**Background**

A contract packer of effervescent tablets fills capped tubes on an automatic line, then trays and sleeves them by hand. It needs an enclosed automated packaging cell that erects card trays, stands the tubes in them and slips a card sleeve over each pack. We expect to build 10 cells a year.

**Goals**

- Pack 120 tubes a minute, for 4,000 hours a year.
- Handle tubes 29 mm across and 144 mm long, of up to 150 g each.
- Use the customer's trays: 129 x 172 x 25 mm, with 3 x 4 holes at 43 mm pitch, supplied as flat glued blanks of 154 x 216 mm.
- Use the customer's sleeves: 134 x 177 mm outside, 146 mm high, open at top and bottom, supplied flat.
- Let an operator reset the store of tray blanks for blanks up to 180 x 260 mm, without tools and to a readable setting.

**Constraints**

- Size, with doors shut and everything that projects: 2.8 m long, 1.9 m deep, 2.4 m high.
- Mass: 750 kg at most.
- Infeed: the customer's feeder hands over single tubes, lying and end first, when signalled. Its outlet can be set from 1,200 to 1,400 mm above the floor.
- Outfeed: packs leave standing, at 900 mm above the floor.
- Supply: 400 V three-phase, 3.5 kVA; compressed air at 6 bar through G 1/4, with at most 50 l/min of free air.
- Site: dry indoor packaging room, wiped down daily with a damp cloth.
- Safety: electrical equipment to EN 60204-1, safety distances to ISO 13857. Operators must be able to see the process.
- Build cost: 90,000 euros at most, with no tooling that ten cells a year can't repay.

The designer's answer:

### Six seconds for twelve tubes

A tray holds 12 tubes, so 120 tubes a minute means 10 trays a minute. The first choice is how many tubes go in at one stroke. One filling stroke takes, with the other return strokes overlapped:

- ram down and up, 2 x 100 mm at 250 mm/s: 0.8 s
- positioning sheet up and down, 2 x 160 mm at 400 mm/s: 0.8 s
- stepping the trays one row, 50 mm at 60 mm/s: 0.8 s
- pushing the tubes off, 125 mm at 400 mm/s: 0.3 s
- sliding down the chute: about 0.3 s
- standing the tubes up, 45° at 120°/s: 0.4 s

That makes 3.4 s.

| Trays abreast | Tubes a stroke | Time available | Result |
|---|---|---|---|
| 2 | 6 | 3.0 s | too short |
| 3 | 9 | 4.5 s | 1.1 s left for all valve and sensor delays |
| **4** | **12** | **6.0 s** | **2.6 s left** |

Four abreast it is: 12 lanes at 43 mm, 516 mm wide.

### Folding the route into 2.8 m

End to end, the tray belt (950 mm between pulleys), filling head (690), transfer to the lift (520) and discharge belt (810) make 2,970 mm. So the route is folded. Trays travel left along the front, go back through the filling head in rows, and return to the right along the back.

The sleeve store needs 500 mm of travel. In line with the discharge belt it would bring the cell to 2,990 mm, so it hangs overhead, where there is height to spare.

The tray table lies at 740 mm and a lift raises full rows 160 mm to the discharge belt. With the table at 900 mm no lift would be needed, but the tube inlet would rise from 1,287 to 1,447 mm, beyond the feeder's reach.

### Closing a tray while it moves

Suction cups pull the lowest blank open, down between the lugs of two belts that step 300 mm together. Swinging tuckers turn in the dust flaps. The end flaps could have four more actuators. Instead, four fixed bent rods turn them as the tray passes, using no air and no valves. Two slides then press the flaps home while the belts stand.

The blank store has spindles with counters and hand knobs. Its guides open from 154 x 216 to 204 x 296 mm.

### Tubes that never wait

A tube arrives every 0.5 s. A single conveyor would stop the feeder at each push-off. Two independent belts with 12 pockets each share one track: one loads while the other delivers. Half-round hoops keep the tubes in their pockets round the far end. A comb then pushes all 12 into a grooved chute, and a swivel plate stands them up over the holes.

The loading end stands outside the frame, where the feeder can reach it, so it needs its own hood. Tubes enter through a 34 mm bore. ISO 13857 asks for 120 mm from a round opening of this size to moving parts; the ears at the pockets' ends pass 124 mm from its mouth.

### Air where two end positions are enough

The cost aim and the air limit pull apart here. Electric axes throughout would save air but add a drive and motor for every stroke. I choose air cylinders for moves between two ends, with air vanes for the tuckers. Servo motors drive the tray belts, the two pocket belts and the pack pusher, which has to stop after each pack. Worm gear motors drive the sleeve feed and the discharge belt. The tray and pocket belts share one servo type.

| Axis | Needed | Available |
|---|---|---|
| Pocket belt, stepping 43 mm in 0.25 s | 2.7 kg x (2.8 + 0.3 x 9.81) = 16 N | 11 N m / 57.3 mm = 192 N |
| Swivel plate, 1.8 kg of tubes | at most 1.8 x 9.81 x 0.081 = 1.4 N m, plus 2.7 x 9.81 x 0.067 = 1.8 N m for the plate, taken as a full block | 188 N x 36 mm = 6.8 N m at the shortest lever |
| Tray lift, 48 tubes and platform | 11 kg = 108 N | 295 N |
| Pack pusher | 7.3 kg x 9.81 x 0.3 = 21 N | 200 N |
| Overhead sleeve lift | about 6 kg = 59 N | 295 N |
| Ram | pressing force to be tested | 376 N / 12 = 31 N a tube |
| Row pusher, jammed at the row's far edge | 197 N x 0.635 m = 125 N m of yaw | 170 N m |

At 6 bar a jammed row pusher would yaw with 295 N x 0.635 m = 187 N m, a tenth more than its guide bears. So a regulator on the valve terminal gives it 4 bar: 295 x 4 / 6 = 197 N.

### Plate, bar and tube for ten cells

Moulds and castings would be spread over ten cells a year, so nearly everything starts as cut stock. That asks for flat profiles, straight bars and screwed joints.

| Pieces | Material | Process |
|---|---|---|
| Frame | stainless steel 304 tube, 35 x 2.5 | sawn, drilled, welded |
| Deck, tables, side plates | aluminium 6061-T6, mostly 10 to 20 mm | laser-cut, drilled |
| Brackets, adjuster blocks | aluminium 6061-T6 | sawn, some milled |
| Chute, swivel plate, tray guides | acetal | sawn, milled |
| Shafts and axles | stainless steel 303 | turned |
| Flap ploughs; hoops | stainless steel 304 | bent rod; laser-cut |
| Doors 8 mm, panes 5 mm | polycarbonate | routed |
| Hood shell, 5 mm | PETG | laser-cut, bent hot |
| Lower panels, 1.5 mm | steel DC01, painted | laser-cut, folded |
| Sleeve opener, 4 mm | aluminium 5052-H32 | laser-cut, rolled |

The frame is stainless because it is wiped daily, and paint on plain steel would be broken at every rivet nut. The 12 mm deck weighs at most 1.81 x 1.55 x 0.012 x 2,700 = 91 kg. Steel of equal stiffness, 8.4 mm thick, weighs 185 kg, which is 94 kg more. The highest mass estimate, 675 kg with goods, leaves only 75 kg in hand, or 47 kg with a closed roof.

A wide door weighs 12 kg. Its hinges stand 1,183 mm apart, so each takes 12 x 9.81 x 455 / 1,183 = 45 N sideways.

Cylinders, servo gear units, toothed belts, bearings, profile rails, valves and safety devices are bought.

### Cables, assembly and service

Hoses and cables lie on shelves hung 80 mm under the deck and rise mostly through grommets. Holders keep them off moving parts. Seven door switches, two light curtains and three stop buttons cut drive torque and vent the air supply; check valves hold the ram, sheet, lifts and carton arm.

The frame is welded first. Then come control cabinet, air plate, deck, erector, blank store, table, filling head, pocket conveyor and hood. Wall plate, sleeve station and discharge follow; cables, panels and doors close the cell. Pinned belt joints let the tray, pocket and sleeve-feed belts be changed in place. Eight screws free the hood's shell.

### Check against the brief

| Target | Verdict |
|---|---|
| 120 tubes/min | met on paper: 3.4 s of moves in 6 s; to be tested with real card |
| 4,000 h a year | to be tested: 2.4 million ram strokes |
| Customer's tubes, trays and sleeves | sized for all three; opening, folding and sleeving to be tested with real card |
| Tubes of 150 g | drive forces met, as above, but the ram's to be tested; side loads on the lift's guide rods to be checked |
| Daily damp wipe | to be tested; outer surfaces are mostly stainless steel, plastic, aluminium or painted steel |
| Blank store to 180 x 260 mm | met: 204 x 296 mm, by hand knobs |
| 2.8 x 1.9 x 2.4 m | met: 2.49 x 1.69 x 2.10 m, over hood, motor, handles and service unit |
| 750 kg | estimated at 590 to 675 kg with goods, 28 kg more with a closed roof; to be weighed |
| Infeed 1,200 to 1,400 mm, outfeed 900 mm | met: 1,287 and 900 mm |
| 3.5 kVA | motors and 24 V supply total 1.9 kW; apparent power to be measured |
| 6 bar, G 1/4 | met: the service unit's port is tapped G 1/4, and no air drive is reckoned at more than 6 bar |
| 50 l/min of air | **missed**: about 100 l/min estimated, the price of using cylinders. Can the buyer supply that? If not, electric axes must replace cylinders before release, the overhead lift's first and with a holding brake, until the sum fits, at the cost of more drives and power |
| EN 60204-1, ISO 13857 | inlet distance met; guarding from above **missed**, as the roof is open; distance behind the light curtains **missed** until measured stopping times prove it; the rest to be assessed |
| View of the process | met: clear doors, panes and hood |
| 90,000 euros | not costed; served by cut stock, air cylinders and one shared servo type. Parts, bought units and assembly have to be priced before release |

Weak spots:

- The roof is open, and an arm could reach in over the 2,100 mm frame. Before release it must be closed with 8 mm polycarbonate: 1.89 x 1.57 x 0.008 x 1,200 = 28 kg. Its fixing to the top rails has to be worked out, and its clearance over the wall plate, which ends level with them.
- Stopping times behind both light curtains must be measured. The overhead lift runs 200 mm behind the one over the blank store, and a hand at 2,000 mm/s is there in 0.1 s. Where a hand could arrive before the parts stop, the curtain must move outward to the distance of ISO 13855, and fixed guards must close the gap behind it.
- The blank store adjusts, but another tray size also needs new belt lugs, folders and guides.
- Tubes can't be laid into the pockets by hand, so the cell depends on the feeder's timing.
- Three changes are still open and not in the model: it has no closed roof, the light curtains unmoved, without fixed guards behind them, and air cylinders where electric axes may have to replace them.

design.py (build123d, millimetres) builds the pieces and their assembly, and ends with product, the parts list, where each made piece names the folder of its shop programs. Part 1 of 6:

FILE: design.py
"""Enclosed packaging cell: it erects trays, stands tubes in them and slips a card sleeve over each."""

import bisect
import itertools
import math
from collections import defaultdict, namedtuple
from contextlib import contextmanager

from build123d import *


RIGHT, BACK, UP = Vector(1, 0, 0), Vector(0, 1, 0), Vector(0, 0, 1)
LEFT, FRONT, DOWN = -RIGHT, -BACK, -UP
CUT = Mode.SUBTRACT

# Frame. The origin lies on the floor under its front left corner.
LENGTH, DEPTH, HEIGHT = 1890, 1570, 2100
TUBE, TUBE_WALL, TUBE_CORNER = 35, 2.5, 4
HALF = TUBE / 2
SPAN_X, SPAN_Y = LENGTH - 2 * TUBE, DEPTH - 2 * TUBE
BASE_Z, FOOT_PLATE_T = 110, 20
DECK_Z, DECK_T = 680, 12
SILL_Z, RAIL_Z, LINTEL_Z = BASE_Z + TUBE, DECK_Z - DECK_T, HEIGHT - TUBE
BAY_TOP = RAIL_Z - TUBE
STILE_X, INFEED_POST_Y, MID_POST_Y, CROSS_RAIL_Y = 885, 460, 965, 1005
HANGER_XS, HANGER_Z = (185, 985), 1390
CONTROL_Y, AIR_Y, WALL_BEARER_Y = 253, 780, 1000
BELT_BEARER_Y = 640  # a bearer on a stile carries the deck's edge behind the tray belt
RAIL_GAP = (300, 630)  # the tray belt passes the right deck rail here
HOUSING_Y, HOUSING_W, HOUSING_D, HOUSING_Z, HOUSING_H = 160, 690, 160, 150, 635

# Spare holes for other formats: x, y and diameter, each in its own plate
DECK_SPARES, WALL_SPARES = [(x, 977, 6.6) for x in (1150, 1580)], [(x, 289, 6.6) for x in (-43, 91)]
CHEEK_SPARES = [(60 + run, 296 - run, 6.6) for run in (0, 25, 100, 125)]

# Guards
SHEET, FLANGE, PANE, DOOR_T, GAP, RECESS = 1.5, 20, 5, 8, 3, 2.5
DOOR_SWING, SHORT_SWINGS = 174, {"carton door": 114, "infeed door": 102}
PANEL_H, PANEL_SCREW_ZS, TAB_REACH, TAB_T = BAY_TOP - SILL_Z - 2 * GAP, (250, 528), 17, 6
DOOR_Z, HATCH_Z = RAIL_Z + GAP, 1225
HINGE_T, HANDLE_SPAN, SWITCH_TAIL, LOCK_ZS = 7, 270, 160, (180, 546)
PORT_HOLE = 22.3  # IEC 60947-5-1 mounting hole; also takes M22 fittings
MAGAZINE_PANE_YS, LOWER_PANE_ZS, UPPER_PANE_ZS, MOTOR_NOTCH_Y = (5, 995), (683, 981), (1001, 1215), 895
CURTAINS = {"Light curtain": (860, 1625), "Discharge curtain": (330, 1070)}  # length, and the height of the middle
BELT_GAP = 4  # between a guard's edge and a running belt EN 619 allows 5
CATCH, KEEPER_T, NIP_SPACER = (40, 14, 25), 8, 25
STRIP_Z, PANEL_Z, LOCK_X = 910, (SILL_Z + BAY_TOP) / 2, 42
SWITCH_RISE, HOUSING_STOP = 600 - PANEL_Z, (270, -HOUSING_W / 2, -50)  # switches stand at least as high as EN 60204-1 asks
PANEL_FITTINGS = {"Air inlet panel": {"Air inlet": 360, "Emergency stop": -350}, "Mains panel": {"Mains gland": 280, "Main switch": 400}}
SERVICE_UNIT_AT, SERVICE_GROMMET_X = (190, 80), 315
LOCK_SQUARE, LOCK_DEPTH, TONGUE_T = 7, 35.2, 3

# Format: four trays abreast, three by four holes each
PITCH, LANES, TUBE_D, TUBE_L, CAP_L, TUBE_PUSH = 43, 12, 29, 144, 10, 20
TRAY_W, TRAY_L, TRAY_H, CARD = 3 * PITCH, 4 * PITCH, 25, 1
ROW_W = LANES * PITCH
LANE_XS = [(k - (LANES - 1) / 2) * PITCH for k in range(LANES)]
TRAY_XS = LANE_XS[1::3]
TRAY_HOLES = [(i * PITCH, (k - 1.5) * PITCH) for i in (-1, 0, 1) for k in range(4)]
BLANK_W, BLANK_L = 154, 216

# AT10 belts and their shafts
TOOTH_PITCH, TOOTH_H, BELT_BACK, CORD_OFFSET = 10, 2.5, 3, 0.9
SMALL_TEETH, LARGE_TEETH, NARROW_BELT, WIDE_BELT, HUB_L = 20, 36, 16, 25, 12
SHAFT_D, KEY_W, KEY_L, KEY_DEPTH, SIDE_T = 15, 5, 20, 3, 10
BEARINGS, SEAT_PRESS, IDLER_RIB = {"6002": (15, 32, 9), "6004": (20, 42, 12)}, 0.02, 2
GEAR_FLANGE, GEAR_BOLTS, WORM_BOLTS, GEAR_KEY_Z = 80, 31, 22, 25
TAKE_UP, WASHER_T = 4, 1.6  # every idler axle is clamped in slots, which tension its belts

# Erector
LINE_Y, MAGAZINE_X, HEAD_X, STATION = 465, 1803, 557, 300
OPENING_X = MAGAZINE_X - (BLANK_W - TRAY_W) / 2  # the middle of a blank's floor panel
LUG_THROW = 47  # a lug pushes so far past the idler before it sinks under the table
TRAY_IDLER_X = HEAD_X + ROW_W / 2 + TRAY_W + LUG_THROW  # the fifth tray closes a row up against its stop
TRAY_CENTRES, TRAY_AXIS_Z, TRAY_BELT_Y, TRAY_SIDE_Y, TRAY_NOSE = 950, 706, 45, 75, 65
TRAY_SHAFT_Y, TRAY_SHAFT_L = -105, 235
TRAY_KEYS = [y - TRAY_SHAFT_Y for y in (-TRAY_BELT_Y, TRAY_BELT_Y, TRAY_SIDE_Y + SIDE_T + GEAR_KEY_Z)]
LUG_T, LUG_H = 8, 24
LUG_X, LUG_SPAN = OPENING_X + (TRAY_W + LUG_T) / 2 - TRAY_IDLER_X, TRAY_W + LUG_T + 2
FOLDER_X, FOLDER_BASE_Z, FOLDER_RAIL_X = OPENING_X - 1.5 * STATION, 715, 130
FOLDER_RAIL_L, TUCKER_X, TUCKER_Y, TUCKER_L = 140, 250, 247, 161  # a tucker's toe reaches the tray's end
FOLDER_NOSE_Y, FOLDER_FACE_Y, FLAP_FOLDER_T = -329, -123, 12  # at full stroke the flap folders are one tray's length apart
PLOUGH_D, PLOUGH_STEM, PLOUGH_L, PLOUGH_BEND, PLOUGH_R, PLOUGH_Y = 6, 36, 112, 82, 10, 105
PLOUGHS = [(77.5, 8, 8), (15.5, 47, -8)]  # for the lower and the upper flap: the stem's x from the folder's middle, its height in the post, and the rise
POST_Y, POST_T, POST_H, SKID_L, SKID_H = 121, 20, 67, 480, 26
WELL_Y = 100  # hangers of the upright guided cylinders
CUP_H, CUP_GIVE, CUP_X, SUCTION_BAR, GALLERY_Z, GALLERY_D = 30, 3, 30, (110, 36, 25), 9, 8.8
WIDTH_X, WIDTH_Z, WIDTH_L, ARM_Y, ARM_L, ARM_SLIDER = 1937, 850, 724, 155, 420, 148
WIDTH_TRAVEL, LEG_Y, LOW_STACK_Z = 40, 328, 901
BLADE_Z, BLADE_L, BLADE_W, BLADE_T, BLANK_Z = 820, 370, 25, 8, 835

# Format adjusters
BLOCK, SLIDER, ROD_D, ROD_Y, SPINDLE_D, SPINDLE_LEAD, NUT_D = (40, 90, 20), (38, 90, 30), 12, 25, 10, 2, 16
COUNTER_L, WAVE_GAP = 31, 0.6

# Table and filling head
TABLE_Z, TABLE_T, TABLE_X0, TABLE_X1, TABLE_Y0, TABLE_Y1 = 740, 10, 212, 967, 38, 1330
HEAD_W, CHEEK_T, RAM_Y, ROW_Y = 666, 12, 990, 165
HEAD_Y, LANE_Z, LANE_T, PORTAL_Z, BRIDGE_Z = 600, 1090, 8, 1270, 1240
OUT_Y = RAM_Y + 4.5 * PITCH
SWIVEL_Y, SWIVEL_Z, SWIVEL_LEAN, SWIVEL_L, SWIVEL_PIN = 953, 802, 45, 150, (0, -20, 76)
CHUTE_Y, CHUTE_Z, CHUTE_LEAN, CHUTE_L, LANE_L = 870, 924, 29, 193, 170  # the chute runs from the lane plate's edge to over the leaning swivel plate
BUSH_FLANGE, SWIVEL_PLAY, SWIVEL_FLOAT = 3.5, 0.25, 2.25  # the left bush locates the swivel bar, and it floats in the right one
GROOVE_R, GROOVE_DEPTH, GROOVED_T, RIDGE_LEAD = 15, 13, 25, 5
PAWL_X, PAWL_Y, PAWL_Z, PAWL_LIFT, CARRIER_T = 285, 762, 800, 12, 15
PAWL_STOPS = [(9, -14.5), (-9, -16.75)]
GATE_Y, GATE_T, GATE_Z, GATE_H = 1005.5, 2, 773, 328
GATE_SLOT, RAM_Z, SWIVEL_EYE, SWIVEL_ANCHOR_Z = (3.2, 6), 985, 36, 850
RAM_BAR_Y, RAM_BAR_Z, RAM_BAR_T, RAM_BAR_H, RAM_SHOE, RAM_STRIP_T = 983, 1052, 12, 30, 100, 12
TRACK_L, TRACK_T, TRACK_YS = 460, 25, (-20, 35)
TRACK_SLOTS = {0: GATE_SLOT[0], GATE_Y + GATE_T / 2 - RAM_BAR_Y: RAM_BAR_T + 0.6}  # middle and width, for the sheet and for the ram
BRAKE_Y, BRAKE_Z, GUIDE_Y, GUIDE_W = 985, 758, 846, (HEAD_W - ROW_W) / 2 - 2
STAND_X, STAND_Y, STAND_H = 945, 750, 130
GUIDE_L, GUIDE_H, GUIDE_LEAD, TRAY_SLACK = 420, 30, (6, 30), 0.05  # the left guide is the datum of the lanes
BRAKE_GAP = 4  # the brake meets a row with 6 of its stroke in hand
DRAG_Y, DRAG_Z, DRAG_BORES, DRAG_TRAVEL = RAM_Y - 2 * PITCH, 756, (16, 20.5), (-2.5, 1.5)  # the drag bears on the row that the pawls are in
DRAG_STEPS, DRAG_NOSE = [(15.8, 31.5), (20, 5.5), (10, 35.5)], 4
DRAG_SPRING = {"wire": 1.2, "outer": 15, "active_coils": 8, "free_length": 66, "fitted_length": 38}  # 24 N

# Pocket conveyor
POCKET_X, POCKET_Y, POCKET_Z, POCKET_CENTRES, POCKET_BELT_Y, POCKET_SIDE_Y = -115, 715, 1205, 1020, 42, 105
POCKET_W, POCKET_L, POCKET_H, POCKET_FLOOR = 38, 164, 43, 3
POCKET_FOOT, POCKET_EAR, LEDGE, POCKET_RAIL_L = (10, 2), 14, (15, 25, 2), 840  # the foot lifts a pocket clear of the other belt
POCKET_SHAFT_L, POCKET_KEYS = 127, (15, 113)
SPREADER_XS = (38, 420, 802)
HOOP_R, HOOP_W, HOOP_RODS = 106, 20, (-60, 0, 60)

# Clear hood over the pocket conveyor's driven end, measured from the drive axis
HOOD_R, HOOD_L, HOOD_T, HOOD_EAVE, HOOD_GAP = 120, 140, 10, 5, 4  # it reaches through the infeed pane, with this gap all round
HOOD_W, HOOD_NECK_X = 2 * (POCKET_SIDE_Y + SIDE_T + HOOD_T), -POCKET_X - HOOD_GAP
HOOD_END = [(HOOD_NECK_X, HOOD_W / 2 + HOOD_EAVE, 2), (HOOD_NECK_X, HOOD_W / 2, 2), (HOOD_L, HOOD_W / 2, 2)]  # one side of each end of its shell
SHELL_SCREW_XS, FORK_W, FORK_LEAD, FORK_SCREW_X, FORK_SCREW_Z = (30, 90), GEAR_FLANGE + 0.4, 3, 85, 50
INLET_D, INLET_BORE, INLET_L = 40, POCKET_W - 4, 120  # ISO 13857: a round opening up to 40 lies 120 from what moves
INLET_SPIGOT, INLET_NOSE, BOND_PLAY = 38, 15, 0.1
TUBE_STOP_STEPS = [(INLET_SPIGOT, HOOD_T), (INLET_D, 12), (20, 19.5)]
POCKET_CABLE_YS, CABLE_HOLE = (618, 803), 10  # the motors' cables are threaded through the pane under the hood, free end first

# Carton station
WALL_X, WALL_Y, WALL_T = 1195, CROSS_RAIL_Y + TUBE, 20
FEED_X, FEED_Y, FEED_Z, FEED_CENTRES, FEED_BELT_Y, FEED_SIDE_Y = 100, 1258, 1462, 860, 173, 198
FEED_SHAFT_L, FEED_GEAR_Y, SIDE_GUIDE_Z = 456, -128, 1490
FEED_KEYS = [y + FEED_SHAFT_L / 2 for y in (-FEED_BELT_Y, FEED_GEAR_Y + GEAR_KEY_Z, FEED_BELT_Y)]
CARRIAGE_X, RAIL_H, CARRIAGE_L, CARRIAGE_RAIL_L = 865, 28, 61, 559
HOIST_X, HOIST_Z, SWING_X, SWING_Z, SWING, LEVER_L, LEVER_RISE = 1620, 978, 1605, 1500, 30, 185, 4
SLEEVE_W, SLEEVE_L, SLEEVE_H, SLEEVE_X, SLEEVE_GRIP = TRAY_W + 5, TRAY_L + 5, 146, 1455, 75  # outside; it goes over a pack on the discharge belt
SLEEVE_Y, SLEEVE_FLAT = OUT_Y - SLEEVE_L / 2, SLEEVE_W + SLEEVE_L
ARM_REACH, ARM_DROP = SWING_X - SLEEVE_X - SLEEVE_W / 2 - CUP_H - SUCTION_BAR[2], 525  # with the hoist down a sleeve's foot is on the belt
STACK_Z, STACK_BACK, DECLINE, DECLINE_T, LIP = 1480, 60, 42, 6, 4  # flat sleeves are pushed along two rails, and slide down a plate to the lips at the pick
OPENER_X, OPENER_Z, OPENER_H, OPENER_T, OPENER_FLAT, OPENER_R, OPENER_TURN = 1420, 1150, 190, 4, 80, 96, 75
CARTON_RAIL_YS = (OUT_Y - 40, SLEEVE_Y + SLEEVE_L + 0.5 + OPENER_T)
SWING_SLEEVES = (44, 107)  # from the hub to the lever, and to the arm
SWING_EYE, SWING_SHAFT_L, ANCHOR_Z = 196, 264, 1046
HUB_STEPS, HUB_BORE = [(54, 15), (84, 10), (53.9, 60)], 36
RETAINER_X, RETAINER_Z, RETAINER_H, RETAINER_L, RETAINER_DROP = 1067, 1935, 240, 380, 95
COLUMN_X, COLUMN, COLUMN_SHIM = 1488, 45, 3  # the shim is picked to suit the welded frame
PACK_GUIDE = [(-85, 0), (35, 0), (35, 4), (29, 10), (-85, 10)]  # its section, with a lead-in at the top

# Discharge conveyor
BELT_X, BELT_Z, BELT_CENTRES, BELT_W, BELT_T, BELT_INSIDE, ROLLER_D = 1385, 873, 810, 370, 2, 398, 50
BELT_Y = WALL_Y + WALL_T + SIDE_T + BELT_INSIDE / 2
ROLLER_NECK, ROLLER_BORE = 11, 26
BELT_TAKE_UP, TAIL_END, JACK_EYE_T, JACK_EYE_L = 10, 45, 8, 34  # two screws draw the tail axle back; as drawn the belt is stretched 0.4%
ROLLER_BODY = (ROLLER_D, BELT_INSIDE - 2 * ROLLER_NECK)
ROLLER_KEYS, ROLLER_SEAT = (15,), BEARINGS["6002"][1] - SEAT_PRESS

# Strokes
SUCTION_STROKE, FOLDER_STROKE, ROW_STROKE, PAWL_STROKE, BRAKE_STROKE = 100, 25, 400, 50, 10
PUSH_OFF_STROKE, RAM_STROKE, GATE_STROKE, PUSH_OUT_STROKE = 125, 100, 160, 520
LIFT_STROKE, CARRIAGE_STROKE, HOIST_STROKE, PACK_STROKE = 160, 500, 250, 540
ROW_REACH = RAM_Y - 2.5 * PITCH - TRAY_L - ROW_STROKE - ROW_Y  # the pusher's stroke ends with a row's first holes under the pawls
PAWL_TIP = RAM_Y - 2 * PITCH + (TUBE_D - 1) / 2 - PAWL_STROKE - PAWL_Y  # the pawls' stroke ends with a row of holes under the ram
ROW_GAP, ROW_STEP, PACK_RUN = LINE_Y - TRAY_L / 2 - ROW_Y - ROW_REACH, 200, 350
TUBE_RUN, TUBE_SINK = PUSH_OFF_STROKE - 2, 6  # a pushed tube sinks onto the lane plate along a straight slope
LIFT_X, PLATFORM_L, PUSHERS_Y = HEAD_X + PUSH_OUT_STROKE, ROW_W + 4, OUT_Y + 182
PACK_BEAM_Z, PACK_BEAM_T, PACK_REACH, PACK_GAP = 912, 15, 110, 4
PICK = Pos(SWING_X, SWING_Z + HOIST_STROKE) * Rot(0, 0, -SWING) * Pos(SLEEVE_X + SLEEVE_W / 2 - SWING_X, -ARM_DROP - SLEEVE_GRIP)  # the foremost sleeve's foot, seen from the front
DECLINE_L = (STACK_Z - PICK.position.Y) / math.sin(math.radians(DECLINE))
SLOPE = Pos(PICK.position) * Rot(0, 0, -DECLINE)  # its x runs down the decline

# Air cylinders: ISO 6432 bore 20, rodless bore 25, guided bore 25
NOSE_D, NOSE_L, ROD_OUT, ROD_THREAD, ROD_NUT_T, EYE_BACK, EYE_W = 22, 20, 28, 16, 4, 71, 15.8
ROD_EYE_W, PIN_L, LONG_PIN_L, COUPLER_L, COUPLER_STUD = 15, 16, 20, 36, 14
DEAD_LENGTH, SADDLE_H, SADDLE_BOLTS, GUIDED_BODY, YOKE_TOP = 75, 60, 18, 50, 63
SADDLE_L, ROW_SADDLE_L, ROW_DEAD_LENGTH = 100, 200, 125  # the row pusher has a long saddle on ball guides
DOG_Y = FOLDER_NOSE_Y + ROD_OUT + COUPLER_L + 12.5
SUCTION_Z = BLANK_Z + CUP_GIVE - CUP_H - SUCTION_BAR[2] - YOKE_TOP - 2 * SUCTION_STROKE
LIFT_Z = TABLE_Z - TABLE_T - YOKE_TOP - LIFT_STROKE
PACK_MOTOR_X = 32 - DEAD_LENGTH
PACK_PLUGS = [(PACK_MOTOR_X + 52, 62, z) for z in (-90, -120)]

# Controls, and the ways through the deck
RAIL_DEVICES = {"Power supply": (60, 120, 120), "Controller": (180, 100, 80), "Safety relay": (45, 100, 115),
                "Fuse block": (36, 90, 70), "Circuit breaker": (54, 86, 76), "Contactor": (45, 70, 80), "Terminal row": (300, 56, 60)}
VALVE_XS, SERVO_PLUGS, SERVO_LANES = range(-153, 154, 18), (-180, -210), (0, 9)
CONTROL_X, CONTROL_T, CABINET_XS, CABINET_H, CABINET_SPACER = 1385, 2.5, (-463, 468), 492, 12
CABINET_Y = CONTROL_Y - CABINET_SPACER
CABINET_FRONTS = {"roof": 36, "end": 40, "floor": 43}  # ends and floor go in past the locks
ENTRY_XS, ENTRY_Z, ENTRY_H, ENTRY_GLAND_X = (-408, 212), 594, 30, -435
SHELF_L, SHELF_W, SHELF_T, SHELF_DROP, SHELF_STUD = 560, 120, 3, 80, 6
SHELVES = {  # the line of its hangers, the way across it, and the middles of its lengths
    "left": (52, RIGHT, (700, 1262)), "long": (935, FRONT, (450, 1012, 1574)), "middle": (820, RIGHT, (542, 1228)), "control": (380, FRONT, (1320,))}
HOLDER_XS, HOLDER_ROOM, HOLDER_WALL = (8, 20), 28, 3
CONSOLE_Z, CONSOLE_TURN, CONSOLE_H, CONSOLE_SPIGOT = 1500, Rot(0, -45, 0), 156, (16, 38)
GROMMETS = {"infeed": (100, 540), "motors": (80, 715), "head": (120, 900), "feed": (80, 1380), "back": (700, 890),
            "lift": (1000, 1440), "wall": (1040, 960), "folder": (1250, 850), "hoist": (1470, 960), "corner": (1800, 915)}

# Screws: coarse pitch, clearance hole, and the heads of ISO 4762, ISO 7380 and ISO 10642
COARSE = {4: 0.7, 5: 0.8, 6: 1, 8: 1.25, 16: 2}
CLEARANCE = {4: 4.5, 5: 5.5, 6: 6.6, 8: 9}
HEADS = {"Cap": {4: 7, 5: 8.5, 6: 10, 8: 13}, "Button": {4: 7.6, 5: 9.5, 6: 10.5, 8: 14}, "Flush": {4: 8.96, 5: 11.2, 6: 13.44, 8: 17.92}}
STANDARDS = {"Cap": "ISO4762", "Button": "ISO7380", "Flush": "ISO10642", "Set": "ISO4026"}
RIVET_NUTS = {4: (6, 9), 5: (7, 10), 6: (9, 11.5)}  # hole, and length as set
WIDE_WASHERS = {5: (15, 5.3, 1.2), 6: (18, 6.4, 1.6)}  # DIN 9021, on panes and panels, and where a screw would bottom
G18_D, G18_PITCH = 9.73, 0.907  # ISO 228 G 1/8
G14_D, G14_PITCH = 13.16, 1.337  # ISO 228 G 1/4
EDGE = 0.5  # lead-in chamfer


# ---------------------------------------------------------------- Features that pieces share

Drilling = namedtuple("Drilling", "at way d depth pitch sink through", defaults=(0, 0, False))
HOLES = defaultdict(dict)  # piece: the screw holes that its fastenings ask for, in its own coordinates
DRILLED = {}  # piece: those holes, with their true depths


def at(point, up=UP, right=None):
    """A place whose z points along up, and whose x along right."""
    return Location(Plane(Vector(point), x_dir=right or (BACK if abs(up.X) > 0.9 else RIGHT), z_dir=up))


def upright(point, facing):
    """A place whose z points along facing, with y upward."""
    return at(point, facing, UP.cross(facing))


def both(size, middle=0):
    return (middle - size, middle + size)


def grid(*values):
    """All points with these x, y and z; each is a number or several."""
    return list(itertools.product(*[v if isinstance(v, (tuple, list, range)) else [v] for v in values]))


def oblong(x0, x1, y0, y1, radius=0):
    return [(x0, y0, radius), (x1, y0, radius), (x1, y1, radius), (x0, y1, radius)]


def jog(start, end, edge, depth):
    """The corners of a notch or tongue in an edge that runs along x."""
    return [(start, edge, 5), (start, depth, 5), (end, depth, 5), (end, edge, 5)]


def slot(width, x=0, y=0, travel=TAKE_UP):
    """Room for a round thing to follow a belt's take-up."""
    return oblong(*both(width / 2 + travel, x), *both(width / 2, y), width / 2 - 0.5)


def polar(radius, degrees):
    return radius * math.cos(math.radians(degrees)), radius * math.sin(math.radians(degrees))


def seen_from(place, corners):
    """Corners (x, y) or (x, y, radius) that are given in a place of their plane."""
    return [(*tuple((place * Pos(x, y)).position)[:2], *radius) for x, y, *radius in corners]


def contour(corners):
    """A sketch through corners (x, y) or (x, y, radius)."""
    with BuildSketch() as shape:
        Polygon(*[corner[:2] for corner in corners], align=None)
        for x, y, *radius in corners:
            if any(radius):
                fillet(shape.vertices().sort_by_distance((x, y, 0))[0], radius[0])
    return shape.sketch


def prism(corners, z0, z1, mode=Mode.ADD):
    extrude(Pos(0, 0, z0) * contour(corners), z1 - z0, dir=UP, mode=mode)


def cuboid(xs, ys, zs, mode=Mode.ADD):
    with Locations((xs[0], ys[0], zs[0])):
        Box(xs[1] - xs[0], ys[1] - ys[0], zs[1] - zs[0], align=Align.MIN, mode=mode)


def peg(d, start, way, length, mode=Mode.ADD):
    with Locations(at(start, way)):
        Cylinder(d / 2, length, align=(Align.CENTER, Align.CENTER, Align.MIN), mode=mode)


def disc(d, z0, z1, mode=Mode.ADD):
    peg(d, (0, 0, z0), UP, z1 - z0, mode)


def spun(profile, mode=Mode.ADD):
    """Revolves corners (radius, z) about z."""
    revolve(Plane.XZ * contour(profile), Axis.Z, mode=mode)


def cutter(hole):
    """The room of one hole: countersink, bore and, under a blind thread, the tap drill with its point."""
    r, end = hole.d / 2, hole.depth + hole.through
    side = [(hole.sink / 2, 0), (r, hole.sink / 2 - r), (r, end)] if hole.sink else [(r, 0), (r, end)]
    if not hole.through:
        core, floor = r - hole.pitch / 2, end + 2 * hole.pitch
        side, end = side + [(core, end), (core, floor)] * bool(hole.pitch), floor + 0.6 * core
    section = Face(Wire.make_polygon([(x, 0, z) for x, z in [(0, 0), *side, (0, end)]]))
    return at(hole.at, hole.way) * Solid.revolve(section, 360, Axis.Z)


def drill(name, builder):
    """Drills the piece's screw holes. A thread that would leave a thin floor goes right through."""
    DRILLED[name] = []
    for hole in HOLES[name].values():
        walls = [(point - hole.at).dot(hole.way) for point, _ in builder.part.find_intersection_points(Axis(hole.at, hole.way))]
        metal = round(min([wall for wall in walls if wall > 0.5], default=hole.depth), 2) if hole.pitch else hole.depth
        through = metal < hole.depth + 2 * hole.pitch + 0.3 * hole.d + 1 if hole.pitch else hole.through
        if not any(other.through and other.at == hole.at + hole.way * metal for other in DRILLED[name]):
            DRILLED[name].append(hole._replace(depth=metal, through=True) if through else hole)
    if DRILLED[name]:
        add([cutter(hole) for hole in DRILLED[name]], mode=CUT)


def bar(name, length, width, height, bores=()):
    """A bar that stands on z = 0, centred in x and y. bores: (diameter, mouth, way), right through."""
    with BuildPart() as piece:
        with BuildSketch():
            Rectangle(length, width)
        extrude(amount=height)
        for d, mouth, way in bores:
            peg(d, mouth, way, max(length, width, height), CUT)
        drill(name, piece)
    return piece.part


def plate(name, thickness, outline, windows=(), bores=()):
    """A flat piece on z = 0. windows are outlines, bores (x, y, diameter)."""
    with BuildPart() as piece:
        prism(outline, 0, thickness)
        for window in windows:
            prism(window, 0, thickness, CUT)
        for x, y, d in bores:
            peg(d, (x, y, 0), UP, thickness, CUT)
        drill(name, piece)
    return piece.part


def square_tube(name, length, mitred=False, size=TUBE):
    """A tube along z. A mitred one is short on its +y side."""
    with BuildPart() as piece:
        with BuildSketch():
            RectangleRounded(size, size, TUBE_CORNER)
            RectangleRounded(size - 2 * TUBE_WALL, size - 2 * TUBE_WALL, TUBE_CORNER - TUBE_WALL, mode=CUT)
        extrude(amount=length)
        if mitred:
            with BuildSketch(Plane.YZ):
                Polygon((-size / 2, 0), (size / 2, size), (size / 2, length - size), (-size / 2, length), align=None)
            extrude(amount=size, both=True, mode=Mode.INTERSECT)
        drill(name, piece)
    return piece.part


def turned(name, steps, bore=0, keys=(), pins=(), nose=EDGE):
    """A round piece along z from steps (diameter, length), with DIN 6885 keyways toward +y and cross holes at (z, angle)."""
    with BuildPart() as piece:
        z = 0
        for d, length in steps:
            disc(d, z, z + length)
            z += length
        for end, size in ((0, nose), (-1, EDGE)):
            chamfer(piece.edges().filter_by(GeomType.CIRCLE).sort_by(Axis.Z)[end], size)
        if bore:
            disc(bore, 0, z, CUT)
        for middle in keys:
            with BuildSketch(Plane((0, SHAFT_D / 2 - KEY_DEPTH, middle), x_dir=UP, z_dir=BACK)):
                SlotOverall(KEY_L + 0.2, KEY_W)
            extrude(amount=KEY_DEPTH, mode=CUT)
        for middle, angle in pins:
            peg(5, (*polar(-20, angle), middle), Vector(polar(1, angle)), 40, CUT)
        drill(name, piece)
    return piece.part


def channel(name, length, width, flange, bores=()):
    """Folded sheet. Its face lies on z = 0, centred; the two edges along x are bent toward -z. bores: (diameter, mouth, way)."""
    with BuildPart() as piece:
        for inset, mode in ((0, Mode.ADD), (SHEET, CUT)):
            edge, radius = width / 2 - inset, 2 * SHEET - inset
            section = contour([(-edge, -flange), (edge, -flange), (edge, -inset, radius), (-edge, -inset, radius)])
            extrude(Plane.YZ * section, length / 2, both=True, mode=mode)
        for d, mouth, way in bores:
            peg(d, mouth, way, SHEET, CUT)
        drill(name, piece)
    return piece.part


def tip_radius(teeth):
    return teeth * TOOTH_PITCH / math.tau - CORD_OFFSET


def on_belt(teeth, centres, run):
    """The place on the pitch line after this run, clockwise from the top of the left pulley; its y points outward."""
    radius, wrap = teeth * TOOTH_PITCH / math.tau, teeth * TOOTH_PITCH / 2
    side, run = divmod(run, centres + wrap)
    place = Pos(min(run, centres), 0) * Rot(0, 0, -180 * max(run - centres, 0) / wrap) * Pos(0, radius)
    return Pos(centres, 0) * Rot(0, 0, 180) * place if side % 2 else place


def toothed_belt(teeth, centres, width, lugs=()):
    land, crest = -CORD_OFFSET + 0.15, -CORD_OFFSET - TOOTH_H
    tooth = [(-2.2, land), (-1.8, crest), (1.8, crest), (2.2, land)]
    runs = range(TOOTH_PITCH // 2, 2 * centres + teeth * TOOTH_PITCH, TOOTH_PITCH)
    inside = Wire.make_polygon([(on_belt(teeth, centres, run) * Pos(corner)).position for run in runs for corner in tooth])
    with BuildSketch() as outside:
        with Locations((centres / 2, 0)):
            SlotCenterToCenter(centres, 2 * (tip_radius(teeth) + BELT_BACK))
        for run in lugs:
            with Locations(on_belt(teeth, centres, run)):
                Rectangle(LUG_T, BELT_BACK - CORD_OFFSET + LUG_H, align=(Align.CENTER, Align.MIN))
    with BuildPart() as piece:
        extrude(Pos(0, 0, -width / 2) * Face(outside.face().outer_wire(), [inside]), width, dir=UP)
    return piece.part


def keyed_bore(z0, z1):
    disc(SHAFT_D + 0.04, z0, z1, CUT)
    cuboid(both(KEY_W / 2 + 0.02), (0, SHAFT_D / 2 + 2.3), (z0, z1), CUT)


def pulley(name, teeth, belt, bearing=None):
    """A flanged, toothed pulley, centred on z = 0: keyed, with a hub toward +z, or bored for a bearing on each side of a rib."""
    radius, half = tip_radius(teeth), belt / 2 + 2
    with BuildPart() as piece:
        with BuildSketch():
            Circle(radius)
            with PolarLocations(radius, teeth, 180 / teeth):
                Rectangle(2 * TOOTH_H + 0.2, 5, mode=CUT)
        extrude(amount=half, both=True)
        for z in (-half, half - 1):
            disc(2 * radius + 4, z, z + 1)
        if bearing:
            seat = (BEARINGS[bearing][1] - SEAT_PRESS) / 2
            bore = [(seat - 1.5, IDLER_RIB / 2), (seat, IDLER_RIB / 2), (seat, half - EDGE), (seat + EDGE, half), (0, half)]
            spun([(r, -z) for r, z in bore[::-1]] + bore, CUT)
        else:
            disc(32, half, half + HUB_L)
            keyed_bore(-half, half + HUB_L)
        drill(name, piece)
    return piece.part


def ring(name, outside, inside, height):
    with BuildPart() as piece:
        disc(outside, 0, height)
        disc(inside, 0, height, CUT)
        drill(name, piece)
    return piece.part


def bearing_housing(name, steps, bore, size):
    """A turned sleeve with a bearing seat (P7) against a shoulder in each end."""
    _, seat, width = BEARINGS[size]
    with BuildPart() as piece:
        z = 0
        for d, length in steps:
            disc(d, z, z + length)
            z += length
        disc(bore, 0, z, CUT)
        disc(seat - SEAT_PRESS, 0, width, CUT)
        disc(seat - SEAT_PRESS, z - width, z, CUT)
        ends = piece.edges().filter_by(GeomType.CIRCLE).group_by(Axis.Z)
        chamfer(ends[0] + ends[-1], EDGE)
        drill(name, piece)
    return piece.part


def rivet_nut(d):
    """As set, its small head flush in a countersink; the folded collar is left out"""
    body, length = RIVET_NUTS[d]
    neck, threaded = 0.6 * d, d + 0.5 - length
    with BuildPart() as piece:
        spun([(neck, 0), (body / 2 + EDGE, 0), (body / 2, -EDGE), (body / 2, -length), (d / 2, -length), (d / 2, threaded), (neck, threaded)])
    return piece.part


def grommet(d, bore, panel, overlap=2.5):
    r, lip = d / 2, d / 2 + overlap
    with BuildPart() as piece:
        spun([(bore / 2, 2), (lip, 2), (lip, 0), (r, 0), (r, -panel), (lip, -panel), (lip, -panel - 2), (bore / 2, -panel - 2)])
    return piece.part


def bearing_ring(size, outer):
    bore, outside, width = BEARINGS[size]
    wall = 0.32 * (outside - bore)
    if not outer:
        return ring(size, bore + wall, bore, width)
    with BuildPart() as piece:
        disc(outside, 0, width)
        disc(bore + wall + 0.1, 0, width, CUT)
        for z in (0, width - 0.3):  # the seals lie under the faces
            disc(outside - wall, z, z + 0.3, CUT)
    return piece.part


def hexagon(across, z0, z1, mode=Mode.ADD):
    prism([polar(across / math.sqrt(3), 60 * k) for k in range(6)], z0, z1, mode)


def thread(d, pitch, z0, z1, male=True):
    return {"male": male, "d": d, "pitch": pitch, "from": [0, 0, z0], "to": [0, 0, z1]}


# On each kind of air drive: a flow control's mouth, the end switches' lead and the other mouth, and the way they point
def round_ports(stroke):
    return [(0, 32, -8), (0, 16, -27), (0, 32, 20 - EYE_BACK - stroke)], BACK


def rodless_ports(stroke, side, dead=DEAD_LENGTH):
    return [Vector(x, side.Y * y, z) for x, y, z in ((10 - dead, 40, 24), (stroke / 2, 20, 10), (stroke + dead - 10, 40, 24))], side


def guided_ports(stroke):
    return [(-62, 0, 14), (-46.5, 0, 36), (-62, 0, 0.6 * stroke)], LEFT


VANE_PORTS = [(0, -30, 14), (0, -16, 24), (0, -30, 34)], FRONT
COMPACT_PORTS = [(0, 34, -8), (0, 17.75, -23.5), (0, 34, -39)], BACK


def flow_controls(mouths, way):
    for mouth in mouths[::2]:
        peg(8, mouth, -way, 19)
        peg(12, Vector(mouth) - way * 3, -way, 9)


def round_cylinder(stroke):
    """The shoulder behind the nose lies on z = 0, the rod points to +z and the rear pivot runs along x."""
    pivot = -EYE_BACK - stroke
    rear = pivot + 12
    with BuildPart() as piece:
        disc(21.3, rear, 0)
        disc(27, -16, 0)
        disc(27, rear, rear + 16)
        disc(NOSE_D, 0, NOSE_L)
        cuboid(both(EYE_W / 2), both(10), (pivot, rear))
        peg(20, (-EYE_W / 2, 0, pivot), RIGHT, EYE_W)
        peg(8.05, (-EYE_W / 2, 0, pivot), RIGHT, EYE_W, CUT)
        for z in (-36, rear + 18):  # end switches
            cuboid(both(3), (10, 16), (z, z + 18))
        flow_controls(*round_ports(stroke))
        disc(20, rear + 16, -16, CUT)
        disc(8.1, -16, NOSE_L, CUT)
    return piece.part


def piston_rod(stroke):
    low = 28.1 - EYE_BACK - stroke
    with BuildPart() as piece:
        disc(19.9, low, -16.1 - stroke)
        disc(8, low, ROD_OUT + ROD_THREAD)
        chamfer(piece.edges().sort_by(Axis.Z)[-1], EDGE)
    return piece.part


def axis_profile(start, end):
    cuboid((start, end), both(22.5), (0, 45))
    for y, z in grid(both(22.5), (10, 32)) + grid(both(10), 0):  # switch slots and guide tracks
        cuboid((start, end), both(3, y), both(3, z), CUT)
    for x in (start, end - 24.9):
        cuboid((x, x + 24.9), both(24), (0, 48))


def rodless_barrel(name, stroke, side=FRONT, dead=DEAD_LENGTH):
    """It lies on z = 0 along x; the saddle starts at x = 0."""
    with BuildPart() as piece:
        axis_profile(-dead, stroke + dead)
        flow_controls(*rodless_ports(stroke, side, dead))
        drill(name, piece)
    return piece.part


def axis_saddle(name, length):
    with BuildPart() as piece:
        cuboid(both(length / 2), both(30), (22, SADDLE_H))
        cuboid(both(length / 2), both(22.6), (22, 45.1), CUT)
        for y in both(22.5):
            cuboid(both(length / 2), both(2.9, y), both(2.9, 32))
        drill(name, piece)
    return piece.part


def shoulder_screw(length):
    with BuildPart() as piece:
        spun([(0, -10), (3, -10), (3, 0), (3.97, 0), (3.97, length), (6.5, length), (6.5, length + 5.5), (0, length + 5.5)])
        hexagon(4, length + 2, length + 5.5, CUT)
    return piece.part


def guided_body(name, stroke):
    """The rear face lies on z = 0, and the yoke moves toward +z."""
    with BuildPart() as piece:
        prism(oblong(*both(46.5), *both(21), 3), 0, stroke + GUIDED_BODY)
        flow_controls(*guided_ports(stroke))
        for x in (-32, 0, 32):
            peg(12.1, (x, 0, 22), UP, stroke + GUIDED_BODY, CUT)
        drill(name, piece)
    return piece.part


def guided_yoke(name, stroke):
    with BuildPart() as piece:
        prism(oblong(*both(45), *both(19), 3), stroke + YOKE_TOP - 12, stroke + YOKE_TOP)
        for x in (-32, 0, 32):
            peg(12, (x, 0, 22.1), UP, stroke + 30)
        drill(name, piece)
    return piece.part


def rail_holes(length):
    """Size 15 rail comes drilled at a pitch of 60."""
    reach = (length - 20) // 60 * 30
    return range(-reach, reach + 1, 60)


def profile_rail(name, length):
    with BuildPart() as piece:
        cuboid(both(length / 2), both(7.5), (0, 15))
        for y in both(7.5):
            cuboid(both(length / 2), both(2, y), (7, 11), CUT)
        for x in rail_holes(length):
            peg(7.5, (x, 0, 9.7), UP, 6, CUT)
        drill(name, piece)
    return piece.part


def worm_gear_motor(name, drum, motor, offset, drop):
    """The flange lies on z = 0 round the hollow shaft; the finned motor hangs toward -y."""
    neck = 34
    middle, face = neck + drum / 2, neck + drum
    with BuildPart() as piece:
        spun([(0, 0), (40, 0), (40, 8), (24, 8), (24, neck), (drum / 2, neck, 6), (drum / 2, face, 8), (34, face), (34, face - 3), (26, face - 3), (26, face + 3), (0, face + 3)])
        with BuildSketch(Plane((offset, -75, middle), z_dir=FRONT)):
            Circle(motor / 2 - 9)
            with PolarLocations(motor / 2 - 7, 24):
                Rectangle(10, 3)
        extrude(amount=drop - 120)
        peg(0.55 * drum, (offset, 20, middle), FRONT, 85)
        peg(motor - 14, (offset, -62, middle), FRONT, 14)
        peg(motor, (offset, 50 - drop, middle), FRONT, 50)  # fan cowl
        fillet(piece.edges().sort_by(Axis.Y)[0], 12)
        lid = middle + motor / 2 + 26
        prism(oblong(*both(36.5, offset), -163.5, -86.5, 9), lid - 46, lid)  # terminal box, with its lid and four screws
        prism(oblong(*both(38, offset), -165, -85, 10), lid, lid + 8)
        for point in grid(both(29, offset), both(31, -125), lid + 8):
            peg(7, point, UP, 2)
        disc(28.2, 0, 70.1, CUT)
        disc(22, 70, face + 3, CUT)
        drill(name, piece)
    return piece.part


def grooved_section(length):
    back = GROOVE_DEPTH - GROOVED_T
    return [(back, 0), (GROOVE_DEPTH, 0), (GROOVE_DEPTH, length - RIDGE_LEAD), (GROOVE_DEPTH - RIDGE_LEAD, length), (back, length)]


def grooved_plate(name, length):
    """Twelve lanes along z; their floors lie on y = 0, and the ridges between them begin with a bevel."""
    with BuildPart() as piece:
        extrude(Plane.YZ * contour(grooved_section(length)), ROW_W / 2, both=True)
        for x in LANE_XS:
            peg(2 * GROOVE_R, (x, GROOVE_R, 0), UP, length, CUT)
        drill(name, piece)
    return piece.part


def rail_device(width, height, depth):
    """A housing with terminal shoulders that clips on a top-hat rail (EN 60715, 35 x 7.5) standing on z = 0."""
    with BuildPart() as piece:
        cuboid(both(width / 2), both(height / 2), (4, 0.7 * depth))
        cuboid(both(width / 2), both(height / 4), (4, depth))
        cuboid(both(width / 2), both(17.5), (6.5, 7.5), CUT)
        cuboid(both(width / 2), both(17), (4, 6.5), CUT)
    return piece.part


def wall_device(name, width, height, depth):
    """A vented housing on a back plate with a lug at top and bottom."""
    with BuildPart() as piece:
        cuboid(both(width / 2), both(height / 2 + 14), (0, 4))
        cuboid(both(width / 2), both(height / 2), (0, depth))
        for z in range(12, 50, 8):
            cuboid((width / 2 - 3, width / 2), both(height / 2 - 10), (z, z + 4), CUT)
        for y in (-height / 4, height / 4):  # plugs
            cuboid(both(8), both(18, y), (depth, depth + 12))
        drill(name, piece)
    return piece.part


def hollow_shaft(name):
    """A gearbox's output; its collar stands out of the flange."""
    with BuildPart() as piece:
        disc(28, -20, 70)
        keyed_bore(-20, 70)
        drill(name, piece)
    return piece.part


def adjuster_block(name, size, middle, more=()):
    return bar(name, *size, [(middle, (0, 0, 0), UP), *[(ROD_D, (0, y, 0), UP) for y in both(ROD_Y)], *more])


def spindle(name, length):
    """A lead screw without a shoulder, so that a nut goes on from either end."""
    return turned(name, [(SPINDLE_D - 0.06, length + COUNTER_L + 20)])


def idler_axle(name, bearing, belt, side):
    bore, width = BEARINGS[bearing][0], BEARINGS[bearing][2] + IDLER_RIB / 2
    journal = (bore, side - belt + width)
    return turned(name, [journal, (bore + 5, 2 * (belt - width)), journal])


def idler_sleeve(name, bearing, belt, side):
    bore, width = BEARINGS[bearing][0], BEARINGS[bearing][2] + IDLER_RIB / 2
    return turned(name, [(bore + 5, side - belt - width - 0.2)], bore=bore + 0.2)


def tray_belt_side(name, shaft_hole):
    low, high, end = DECK_Z - TRAY_AXIS_Z, TABLE_Z - TRAY_AXIS_Z, TRAY_CENTRES
    outline = [(-TRAY_NOSE, low), (end - 60, low), (end - 42, -42), (end + 42, -42, 6), (end + 42, 42, 6), (end - 42, 42), (end - 60, high), (-TRAY_NOSE, high)]
    return plate(name, SIDE_T, outline, [slot(CLEARANCE[8])], [(end, 0, shaft_hole)])


def feed_side(name):
    return plate(name, SIDE_T, oblong(-42, HANGER_XS[1] + TUBE + 6 - FEED_X, HANGER_Z + TUBE - FEED_Z, 30, 6), [slot(CLEARANCE[8], FEED_CENTRES)], [(0, 0, 20)])


def discharge_side(name, nose):
    return plate(name, SIDE_T, [(-TAIL_END, -27, 4), *nose, (-TAIL_END, 27, 4)], [slot(CLEARANCE[8], travel=BELT_TAKE_UP)], [(BELT_CENTRES, 0, ROLLER_SEAT)])


def carton_rail(name, nose):
    """Seen from the front. Sleeves stand on its level edge; its slope bears the decline plate, and ends in a lip."""
    floor, clear = HANGER_Z + TUBE, HANGER_XS[1] + TUBE + 3
    lip = seen_from(PICK, [(8, LIP - 3), (0, LIP), (0, -DECLINE_T / math.cos(math.radians(DECLINE - SWING)))])
    knee = seen_from(SLOPE, [(-DECLINE_L, -DECLINE_T), (-DECLINE_L, 0)])
    outline = [(HANGER_XS[0], floor), (clear, floor, 2), (clear, floor - 35, 10), *nose, *lip, *knee, (HANGER_XS[0], STACK_Z)]
    return plate(name, SIDE_T, seen_from(Pos(-HANGER_XS[0], -floor), outline), [slot(22, FEED_X + FEED_CENTRES - HANGER_XS[0], FEED_Z - floor)])


FOLLOWER_FOOT = Pos((SLOPE * Pos(-DECLINE_L, 0)).position.X - CARRIAGE_X, STACK_Z + 8 - FEED_Z) * Rot(0, 0, -SWING)  # from the carriage: it ends over the knee


def follower_bracket(name, heel):
    return plate(name, 12, [*heel, *seen_from(FOLLOWER_FOOT, [(0, 0), (0, 70)]), (-30, 52, 5)])


def cheek(name, bores=()):
    """A side of the filling head, from its front edge and the table."""
    shelf, portal = LANE_Z - TABLE_Z, PORTAL_Z - TABLE_Z
    outline = [(36, 0), (445, 0), (445, portal), (380, portal), (380, portal + 50), (320, portal + 50), (320, shelf, 6), (0, shelf), (0, 137), (36, 137, 6)]
    return plate(name, CHEEK_T, outline, [oblong(338, 358, shelf + 40, portal + 32, 5)], [(SWIVEL_Y - HEAD_Y, SWIVEL_Z - TABLE_Z, 12), *bores])


def rod_eye(name, reach):
    return bar(name, ROD_EYE_W, ROD_EYE_W, reach + 10, [(8, (-ROD_EYE_W / 2, 0, reach), RIGHT)])


def guide_mouth(hand):
    """The lead-in of a tray guide; hand is 1 if the trays pass on its right."""
    return [(hand * (GUIDE_W / 2 - GUIDE_LEAD[0]), -GUIDE_L / 2), (hand * GUIDE_W / 2, GUIDE_LEAD[1] - GUIDE_L / 2)]


def tray_guide(name, hand):
    face = hand * GUIDE_W / 2
    return plate(name, GUIDE_H, [*guide_mouth(hand), (face, GUIDE_L / 2), (-face, GUIDE_L / 2), (-face, -GUIDE_L / 2)][::hand])


def pinned_lever(name, outline, pin):
    with BuildPart() as piece:
        prism(outline, -6, 6)
        disc(20.05, -6, 6, CUT)
        peg(5, pin * -18, pin, 36, CUT)
        drill(name, piece)
    return piece.part


def tube_set(places, stoppers=False):
    mouth = TUBE_L - CAP_L
    with BuildPart() as piece:
        for d, length, mode in ((TUBE_D, CAP_L if stoppers else -mouth, Mode.ADD), (TUBE_D - 2 + 0.06 * stoppers, -CAP_L, Mode.ADD if stoppers else CUT)):
            with BuildSketch(Plane.XY.offset(mouth)):
                with Locations(places):
                    Circle(d / 2)
            extrude(amount=length, mode=mode)
        if not stoppers:
            chamfer(piece.edges().group_by(Axis.Z)[0], 1.5)  # the moulded foot finds its hole
    return piece.part


def screw_size(name):
    kind, _, size = name.split()
    return kind, *map(int, size[1:].split("x"))


def make_screw(name):
    kind, d, length = screw_size(name)
    r, head = d / 2, HEADS.get(kind, {d: d})[d] / 2
    crown = {
        "Cap": [(r, 0), (head, 0), (head, d - EDGE), (head - EDGE, d)],
        "Button": [(r, 0), (head, 0), (head, 0.08 * d), (0.9 * head, 0.22 * d), (0.45 * head, 0.55 * d)],
        "Flush": [(r, r - head), (head, 0)],
        "Set": [(r, 0)],
    }[kind]
    top = crown[-1][1]
    with BuildPart() as piece:
        spun([(0, -length), (r - EDGE, -length), (r, EDGE - length), *crown, (0, top)])
        hexagon({"Cap": 0.8, "Set": 0.5}.get(kind, 0.62) * d, top - 0.45 * d, top, CUT)
    return piece.part


# ---------------------------------------------------------------- Frame

def make_front_left_post():
    return square_tube("Front left post", LINTEL_Z - BASE_Z - FOOT_PLATE_T)


def make_front_right_post():
    return square_tube("Front right post", LINTEL_Z - BASE_Z - FOOT_PLATE_T)


def make_back_left_post():
    return square_tube("Back left post", LINTEL_Z - BASE_Z - FOOT_PLATE_T)


def make_back_right_post():
    return square_tube("Back right post", LINTEL_Z - BASE_Z - FOOT_PLATE_T)


def make_left_post():
    return square_tube("Left post", LINTEL_Z - RAIL_Z)


def make_infeed_post():
    return square_tube("Infeed post", LINTEL_Z - RAIL_Z)


def make_right_post():
    return square_tube("Right post", LINTEL_Z - SILL_Z)


def make_stile():
    return square_tube("Stile", BAY_TOP - SILL_Z)


def make_housing_stile():
    return square_tube("Housing stile", BAY_TOP - SILL_Z)


def make_long_sill():
    return square_tube("Long sill", SPAN_X)


def make_cross_member():
    return square_tube("Cross member", SPAN_Y)


def make_front_deck_rail():
    return square_tube("Front deck rail", SPAN_X)


def make_back_deck_rail():
    return square_tube("Back deck rail", SPAN_X)


def make_front_stub_rail():
    return square_tube("Front stub rail", RAIL_GAP[0] - TUBE)


def make_middle_stub_rail():
    return square_tube("Middle stub rail", MID_POST_Y - RAIL_GAP[1])


def make_back_stub_rail():
    return square_tube("Back stub rail", SPAN_Y - MID_POST_Y)


def make_control_bearer():
    return square_tube("Control bearer", SPAN_X - STILE_X)


def make_wall_bearer():
    return square_tube("Wall bearer", SPAN_X - STILE_X)


def make_air_bearer():
    return square_tube("Air bearer", STILE_X - TUBE)


def make_front_top_rail():
    return square_tube("Front top rail", LENGTH, mitred=True)


def make_back_top_rail():
    return square_tube("Back top rail", LENGTH, mitred=True)


def make_left_top_rail():
    return square_tube("Left top rail", DEPTH, mitred=True)


def make_right_top_rail():
    return square_tube("Right top rail", DEPTH, mitred=True)


def make_cross_rail():
    return square_tube("Cross rail", SPAN_X)

def make_left_hanger():
    return square_tube("Left hanger", LINTEL_Z - HANGER_Z)


def make_right_hanger():
    return square_tube("Right hanger", LINTEL_Z - HANGER_Z)


def make_left_outrigger():
    return square_tube("Left outrigger", SPAN_Y - WALL_Y)


def make_right_outrigger():
    return square_tube("Right outrigger", SPAN_Y - WALL_Y)


def make_back_stay():
    return square_tube("Back stay", HANGER_Z + TUBE - BAY_TOP)


def make_foot_plate():
    return bar("Foot plate", TUBE, TUBE, FOOT_PLATE_T)


def make_panel_tab():
    return plate("Panel tab", TAB_T, [(0, -12), (30, -12, 10), (30, 12, 10), (0, 12)])


def make_levelling_foot():
    with BuildPart() as piece:
        spun([(0, 0), (35, 0), (35, 9, 3), (16, 26, 4), (8, 27), (8, 145), (0, 145)])
        hexagon(19, 33, 45)
    return piece.part


def make_tube_plug():
    with BuildPart() as piece:
        prism(oblong(*both(HALF), *both(HALF), TUBE_CORNER), 0, 3)
        prism(oblong(*both(HALF - TUBE_WALL + 0.02), *both(HALF - TUBE_WALL + 0.02), 2), -12, 0)
        cuboid(both(12), both(12), (-12, 0), CUT)
    return piece.part


def make_foot_nut():
    with BuildPart() as piece:
        hexagon(24, 0, 8)
        disc(16, 0, 8, CUT)
    return piece.part


def make_deck():
    left, right, front, back = TUBE + 4, LENGTH - TUBE - 4, 10, DEPTH - 10
    near, far = both(TRAY_SIDE_Y - 3, LINE_Y)
    belt_way = [(right, near), (1010, near), (1010, 295, 8), (925, 295, 8), (925, 635, 8), (1010, 635, 8), (1010, far), (right, far)]
    notches = [corner for x in HANGER_XS[::-1] for corner in [(x + TUBE + 6, back), (x + TUBE + 6, SPAN_Y - 4), (x - 6, SPAN_Y - 4), (x - 6, back)]]
    windows = [oblong(1027, 1125, 147, 220, 6), [(1425, 165), (1640, 100, 30), (1700, 120, 10), (1700, 165, 6)], oblong(*both(52, LIFT_X), *both(26, OUT_Y), 6)]
    outline = [(left, front), (right, front), *belt_way, (right, back), *notches, (left, back)]
    return plate("Deck", DECK_T, outline, windows, [(x, y, 44) for x, y in GROMMETS.values()] + DECK_SPARES)


def make_deck_grommet():
    return grommet(44, 38, DECK_T)


def make_panel_grommet():
    return grommet(20, 15, SHEET, 1.5)


def make_wide_washer_m5():
    return ring("Wide washer M5", *WIDE_WASHERS[5])


def make_wide_washer_m6():
    return ring("Wide washer M6", *WIDE_WASHERS[6])


def make_rivet_nut_m4():
    return rivet_nut(4)


def make_rivet_nut_m5():
    return rivet_nut(5)


def make_rivet_nut_m6():
    return rivet_nut(6)


# ---------------------------------------------------------------- Guards

def make_front_panel():
    return channel("Front panel", STILE_X - TUBE - 2 * GAP, PANEL_H, FLANGE)


def back_panel(name, *more):
    ports = [(PORT_HOLE, (x, SWITCH_RISE, 0), DOWN) for x in PANEL_FITTINGS[name].values()]
    return channel(name, (SPAN_X - TUBE) / 2 - 2 * GAP, PANEL_H, FLANGE, [*ports, *more])


def make_air_inlet_panel():
    return back_panel("Air inlet panel", (20, (SERVICE_GROMMET_X, SWITCH_RISE, 0), DOWN))


def make_mains_panel():
    return back_panel("Mains panel")


def make_left_panel():
    return channel("Left panel", (SPAN_Y - TUBE) / 2 - 2 * GAP, PANEL_H, FLANGE)


def make_right_panel():
    return channel("Right panel", SPAN_Y - MID_POST_Y - 2 * GAP, PANEL_H, FLANGE)


def make_corner_panel():
    return channel("Corner panel", HOUSING_Y + SHEET - TUBE - 2 * GAP, PANEL_H, FLANGE)


def make_filler_panel():
    return channel("Filler panel", MID_POST_Y - HOUSING_Y - HOUSING_W + SHEET - 2 * GAP, PANEL_H, FLANGE)


def make_cabinet_door():
    width = SPAN_X - STILE_X
    return channel("Cabinet door", width - 2 * GAP, PANEL_H, FLANGE, [(PORT_HOLE, (LOCK_X - width / 2, z - PANEL_Z, 0), DOWN) for z in LOCK_ZS])


def make_housing_shell():
    return channel("Housing shell", HOUSING_H - 2 * SHEET, HOUSING_W, HOUSING_D, [(PORT_HOLE, HOUSING_STOP, BACK)])


def make_housing_top():
    half, notch = HOUSING_W / 2, [(0, 185), (60, 185, 8), (60, -235, 8), (0, -235)]
    return plate("Housing top", SHEET, [(0, -half), (HOUSING_D, -half, 2 * SHEET), (HOUSING_D, half, 2 * SHEET), (0, half), *notch])


def make_housing_floor():
    half = HOUSING_W / 2
    return plate("Housing floor", SHEET, [(0, -half), (HOUSING_D, -half, 2 * SHEET), (HOUSING_D, half, 2 * SHEET), (0, half)])


def make_housing_strip():
    return plate("Housing strip", 3, oblong(0, TUBE, *both(225)))


def make_wide_door():
    return plate("Wide door", DOOR_T, oblong(0, SPAN_X / 2 - 2 * GAP, 0, LINTEL_Z - GAP - DOOR_Z, 3))


def make_infeed_door():
    return plate("Infeed door", DOOR_T, oblong(0, INFEED_POST_Y - TUBE - 2 * GAP, 0, LINTEL_Z - GAP - DOOR_Z, 3))


def make_carton_door():
    return plate("Carton door", DOOR_T, oblong(0, SPAN_Y - MID_POST_Y - 2 * GAP, 0, LINTEL_Z - GAP - DOOR_Z, 3))


def make_discharge_door():
    return plate("Discharge door", DOOR_T, oblong(0, SPAN_Y - MID_POST_Y - 2 * GAP, 0, LINTEL_Z - GAP - HATCH_Z, 3))


def make_infeed_pane():
    start, wide, high, tongue = INFEED_POST_Y + TUBE + GAP, HOOD_W / 2 + HOOD_GAP, HOOD_R + PANE + HOOD_GAP, GEAR_FLANGE / 2 - HOOD_GAP
    fork = [(wide, -tongue, 4.5), (wide - HOOD_T, -tongue, 3), (wide - HOOD_T, tongue, 3), (wide, tongue, 4.5)]  # a tongue closes each fork of the hood
    side = [(wide, -high, 5), *fork, (wide, high, 5)]
    window = [corner for turn in (0, 180) for corner in seen_from(Pos(POCKET_Y - start, POCKET_Z - DOOR_Z) * Rot(0, 0, turn), side)]
    cable_holes = [(y + beside - start, POCKET_Z + plug - DOOR_Z, CABLE_HOLE) for y in POCKET_CABLE_YS for beside, plug in zip(SERVO_LANES, SERVO_PLUGS)]
    return plate("Infeed pane", PANE, oblong(0, MID_POST_Y - GAP - start, 0, LINTEL_Z - GAP - DOOR_Z, 3), [window], cable_holes)


def make_front_guard_strip():
    """Its foot runs under the discharge conveyor to the back post, and closes the bay below the discharge curtain."""
    width, top, toe = SPAN_Y - MID_POST_Y - 2 * GAP, HATCH_Z - GAP - DOOR_Z, STRIP_Z - GAP - DOOR_Z
    near, far = both(BELT_INSIDE / 2 + SIDE_T + BELT_GAP, BELT_Y - MID_POST_Y - TUBE - GAP)
    under = BELT_Z - ROLLER_D / 2 - BELT_T - BELT_GAP - DOOR_Z
    foot = [(width, 0, 3), (width, toe, 3), (far, toe, 3), (far, under, 5), (near, under, 5)]
    return plate("Front guard strip", PANE, [(0, 0, 3), *foot, (near, top, 3), (0, top, 3)])


def make_back_guard_strip():
    return plate("Back guard strip", PANE, oblong(0, 100, 0, HATCH_Z - GAP - STRIP_Z, 3))


def arm_way(hand):
    """A magazine arm drops in from above, and its rods and spindle follow the width adjuster in three finger-safe slots."""
    inner, outer, end = [LINE_Y + hand * (ARM_Y + y) for y in (-7.5, 7.5, WIDTH_TRAVEL + 7.5)]
    low, middle, high = [WIDTH_Z + BLOCK[1] + z for z in (-ROD_Y, 0, ROD_Y)]
    fingers = [corner for under, over in ((low, middle), (middle, high)) for corner in [(end, under + 7.5), (outer, under + 7.5), (outer, over - 7.5), (end, over - 7.5)]]
    corners = [(inner, LOWER_PANE_ZS[1]), (inner, low - 7.5), (end, low - 7.5), *fingers, (end, LOWER_PANE_ZS[1])]
    return [(*corner, 4.5) for corner in corners[::-hand]]


def make_lower_magazine_pane():
    (near, far), (low, high) = MAGAZINE_PANE_YS, LOWER_PANE_ZS
    housing = jog(HOUSING_Y - 2, HOUSING_Y + HOUSING_W + 2, low, HOUSING_Z + HOUSING_H + 2)
    front_leg, back_leg = [jog(y + 12, y - 12, high, WIDTH_Z) for y in both(LEG_Y, LINE_Y)]
    outline = [(near, low, 3), *housing, *jog(*both(9, MOTOR_NOTCH_Y), low, 752), (far, low, 3), (far, high, 3), *back_leg, *arm_way(1), *arm_way(-1), *front_leg, (near, high, 3)]
    return plate("Lower magazine pane", PANE, outline, bores=[(LINE_Y, LOW_STACK_Z, 12)])


def make_upper_magazine_pane():
    (near, far), (low, high) = MAGAZINE_PANE_YS, UPPER_PANE_ZS
    tongues = [corner for y in both(LEG_Y, LINE_Y) for corner in jog(*both(10, y), low, LOW_STACK_Z)]  # they close the slots over the legs
    return plate("Upper magazine pane", PANE, [(near, low, 3), *tongues, (far, low, 3), (far, high, 3), (near, high, 3)])


def make_nip_cover():
    return plate("Nip cover", PANE, oblong(-49, 49, -210, 240, 5))  # under the notch in the housing, over the tray belt's pulleys


def make_nip_cover_spacer():
    return ring("Nip cover spacer", 10, 5.3, NIP_SPACER)


def hood_section(radius):
    """Half round about the drive axis, and straight on into the cell."""
    with BuildSketch() as shape:
        Circle(radius)
        Rectangle(HOOD_L, 2 * radius, align=(Align.MIN, Align.CENTER))
    return shape.sketch
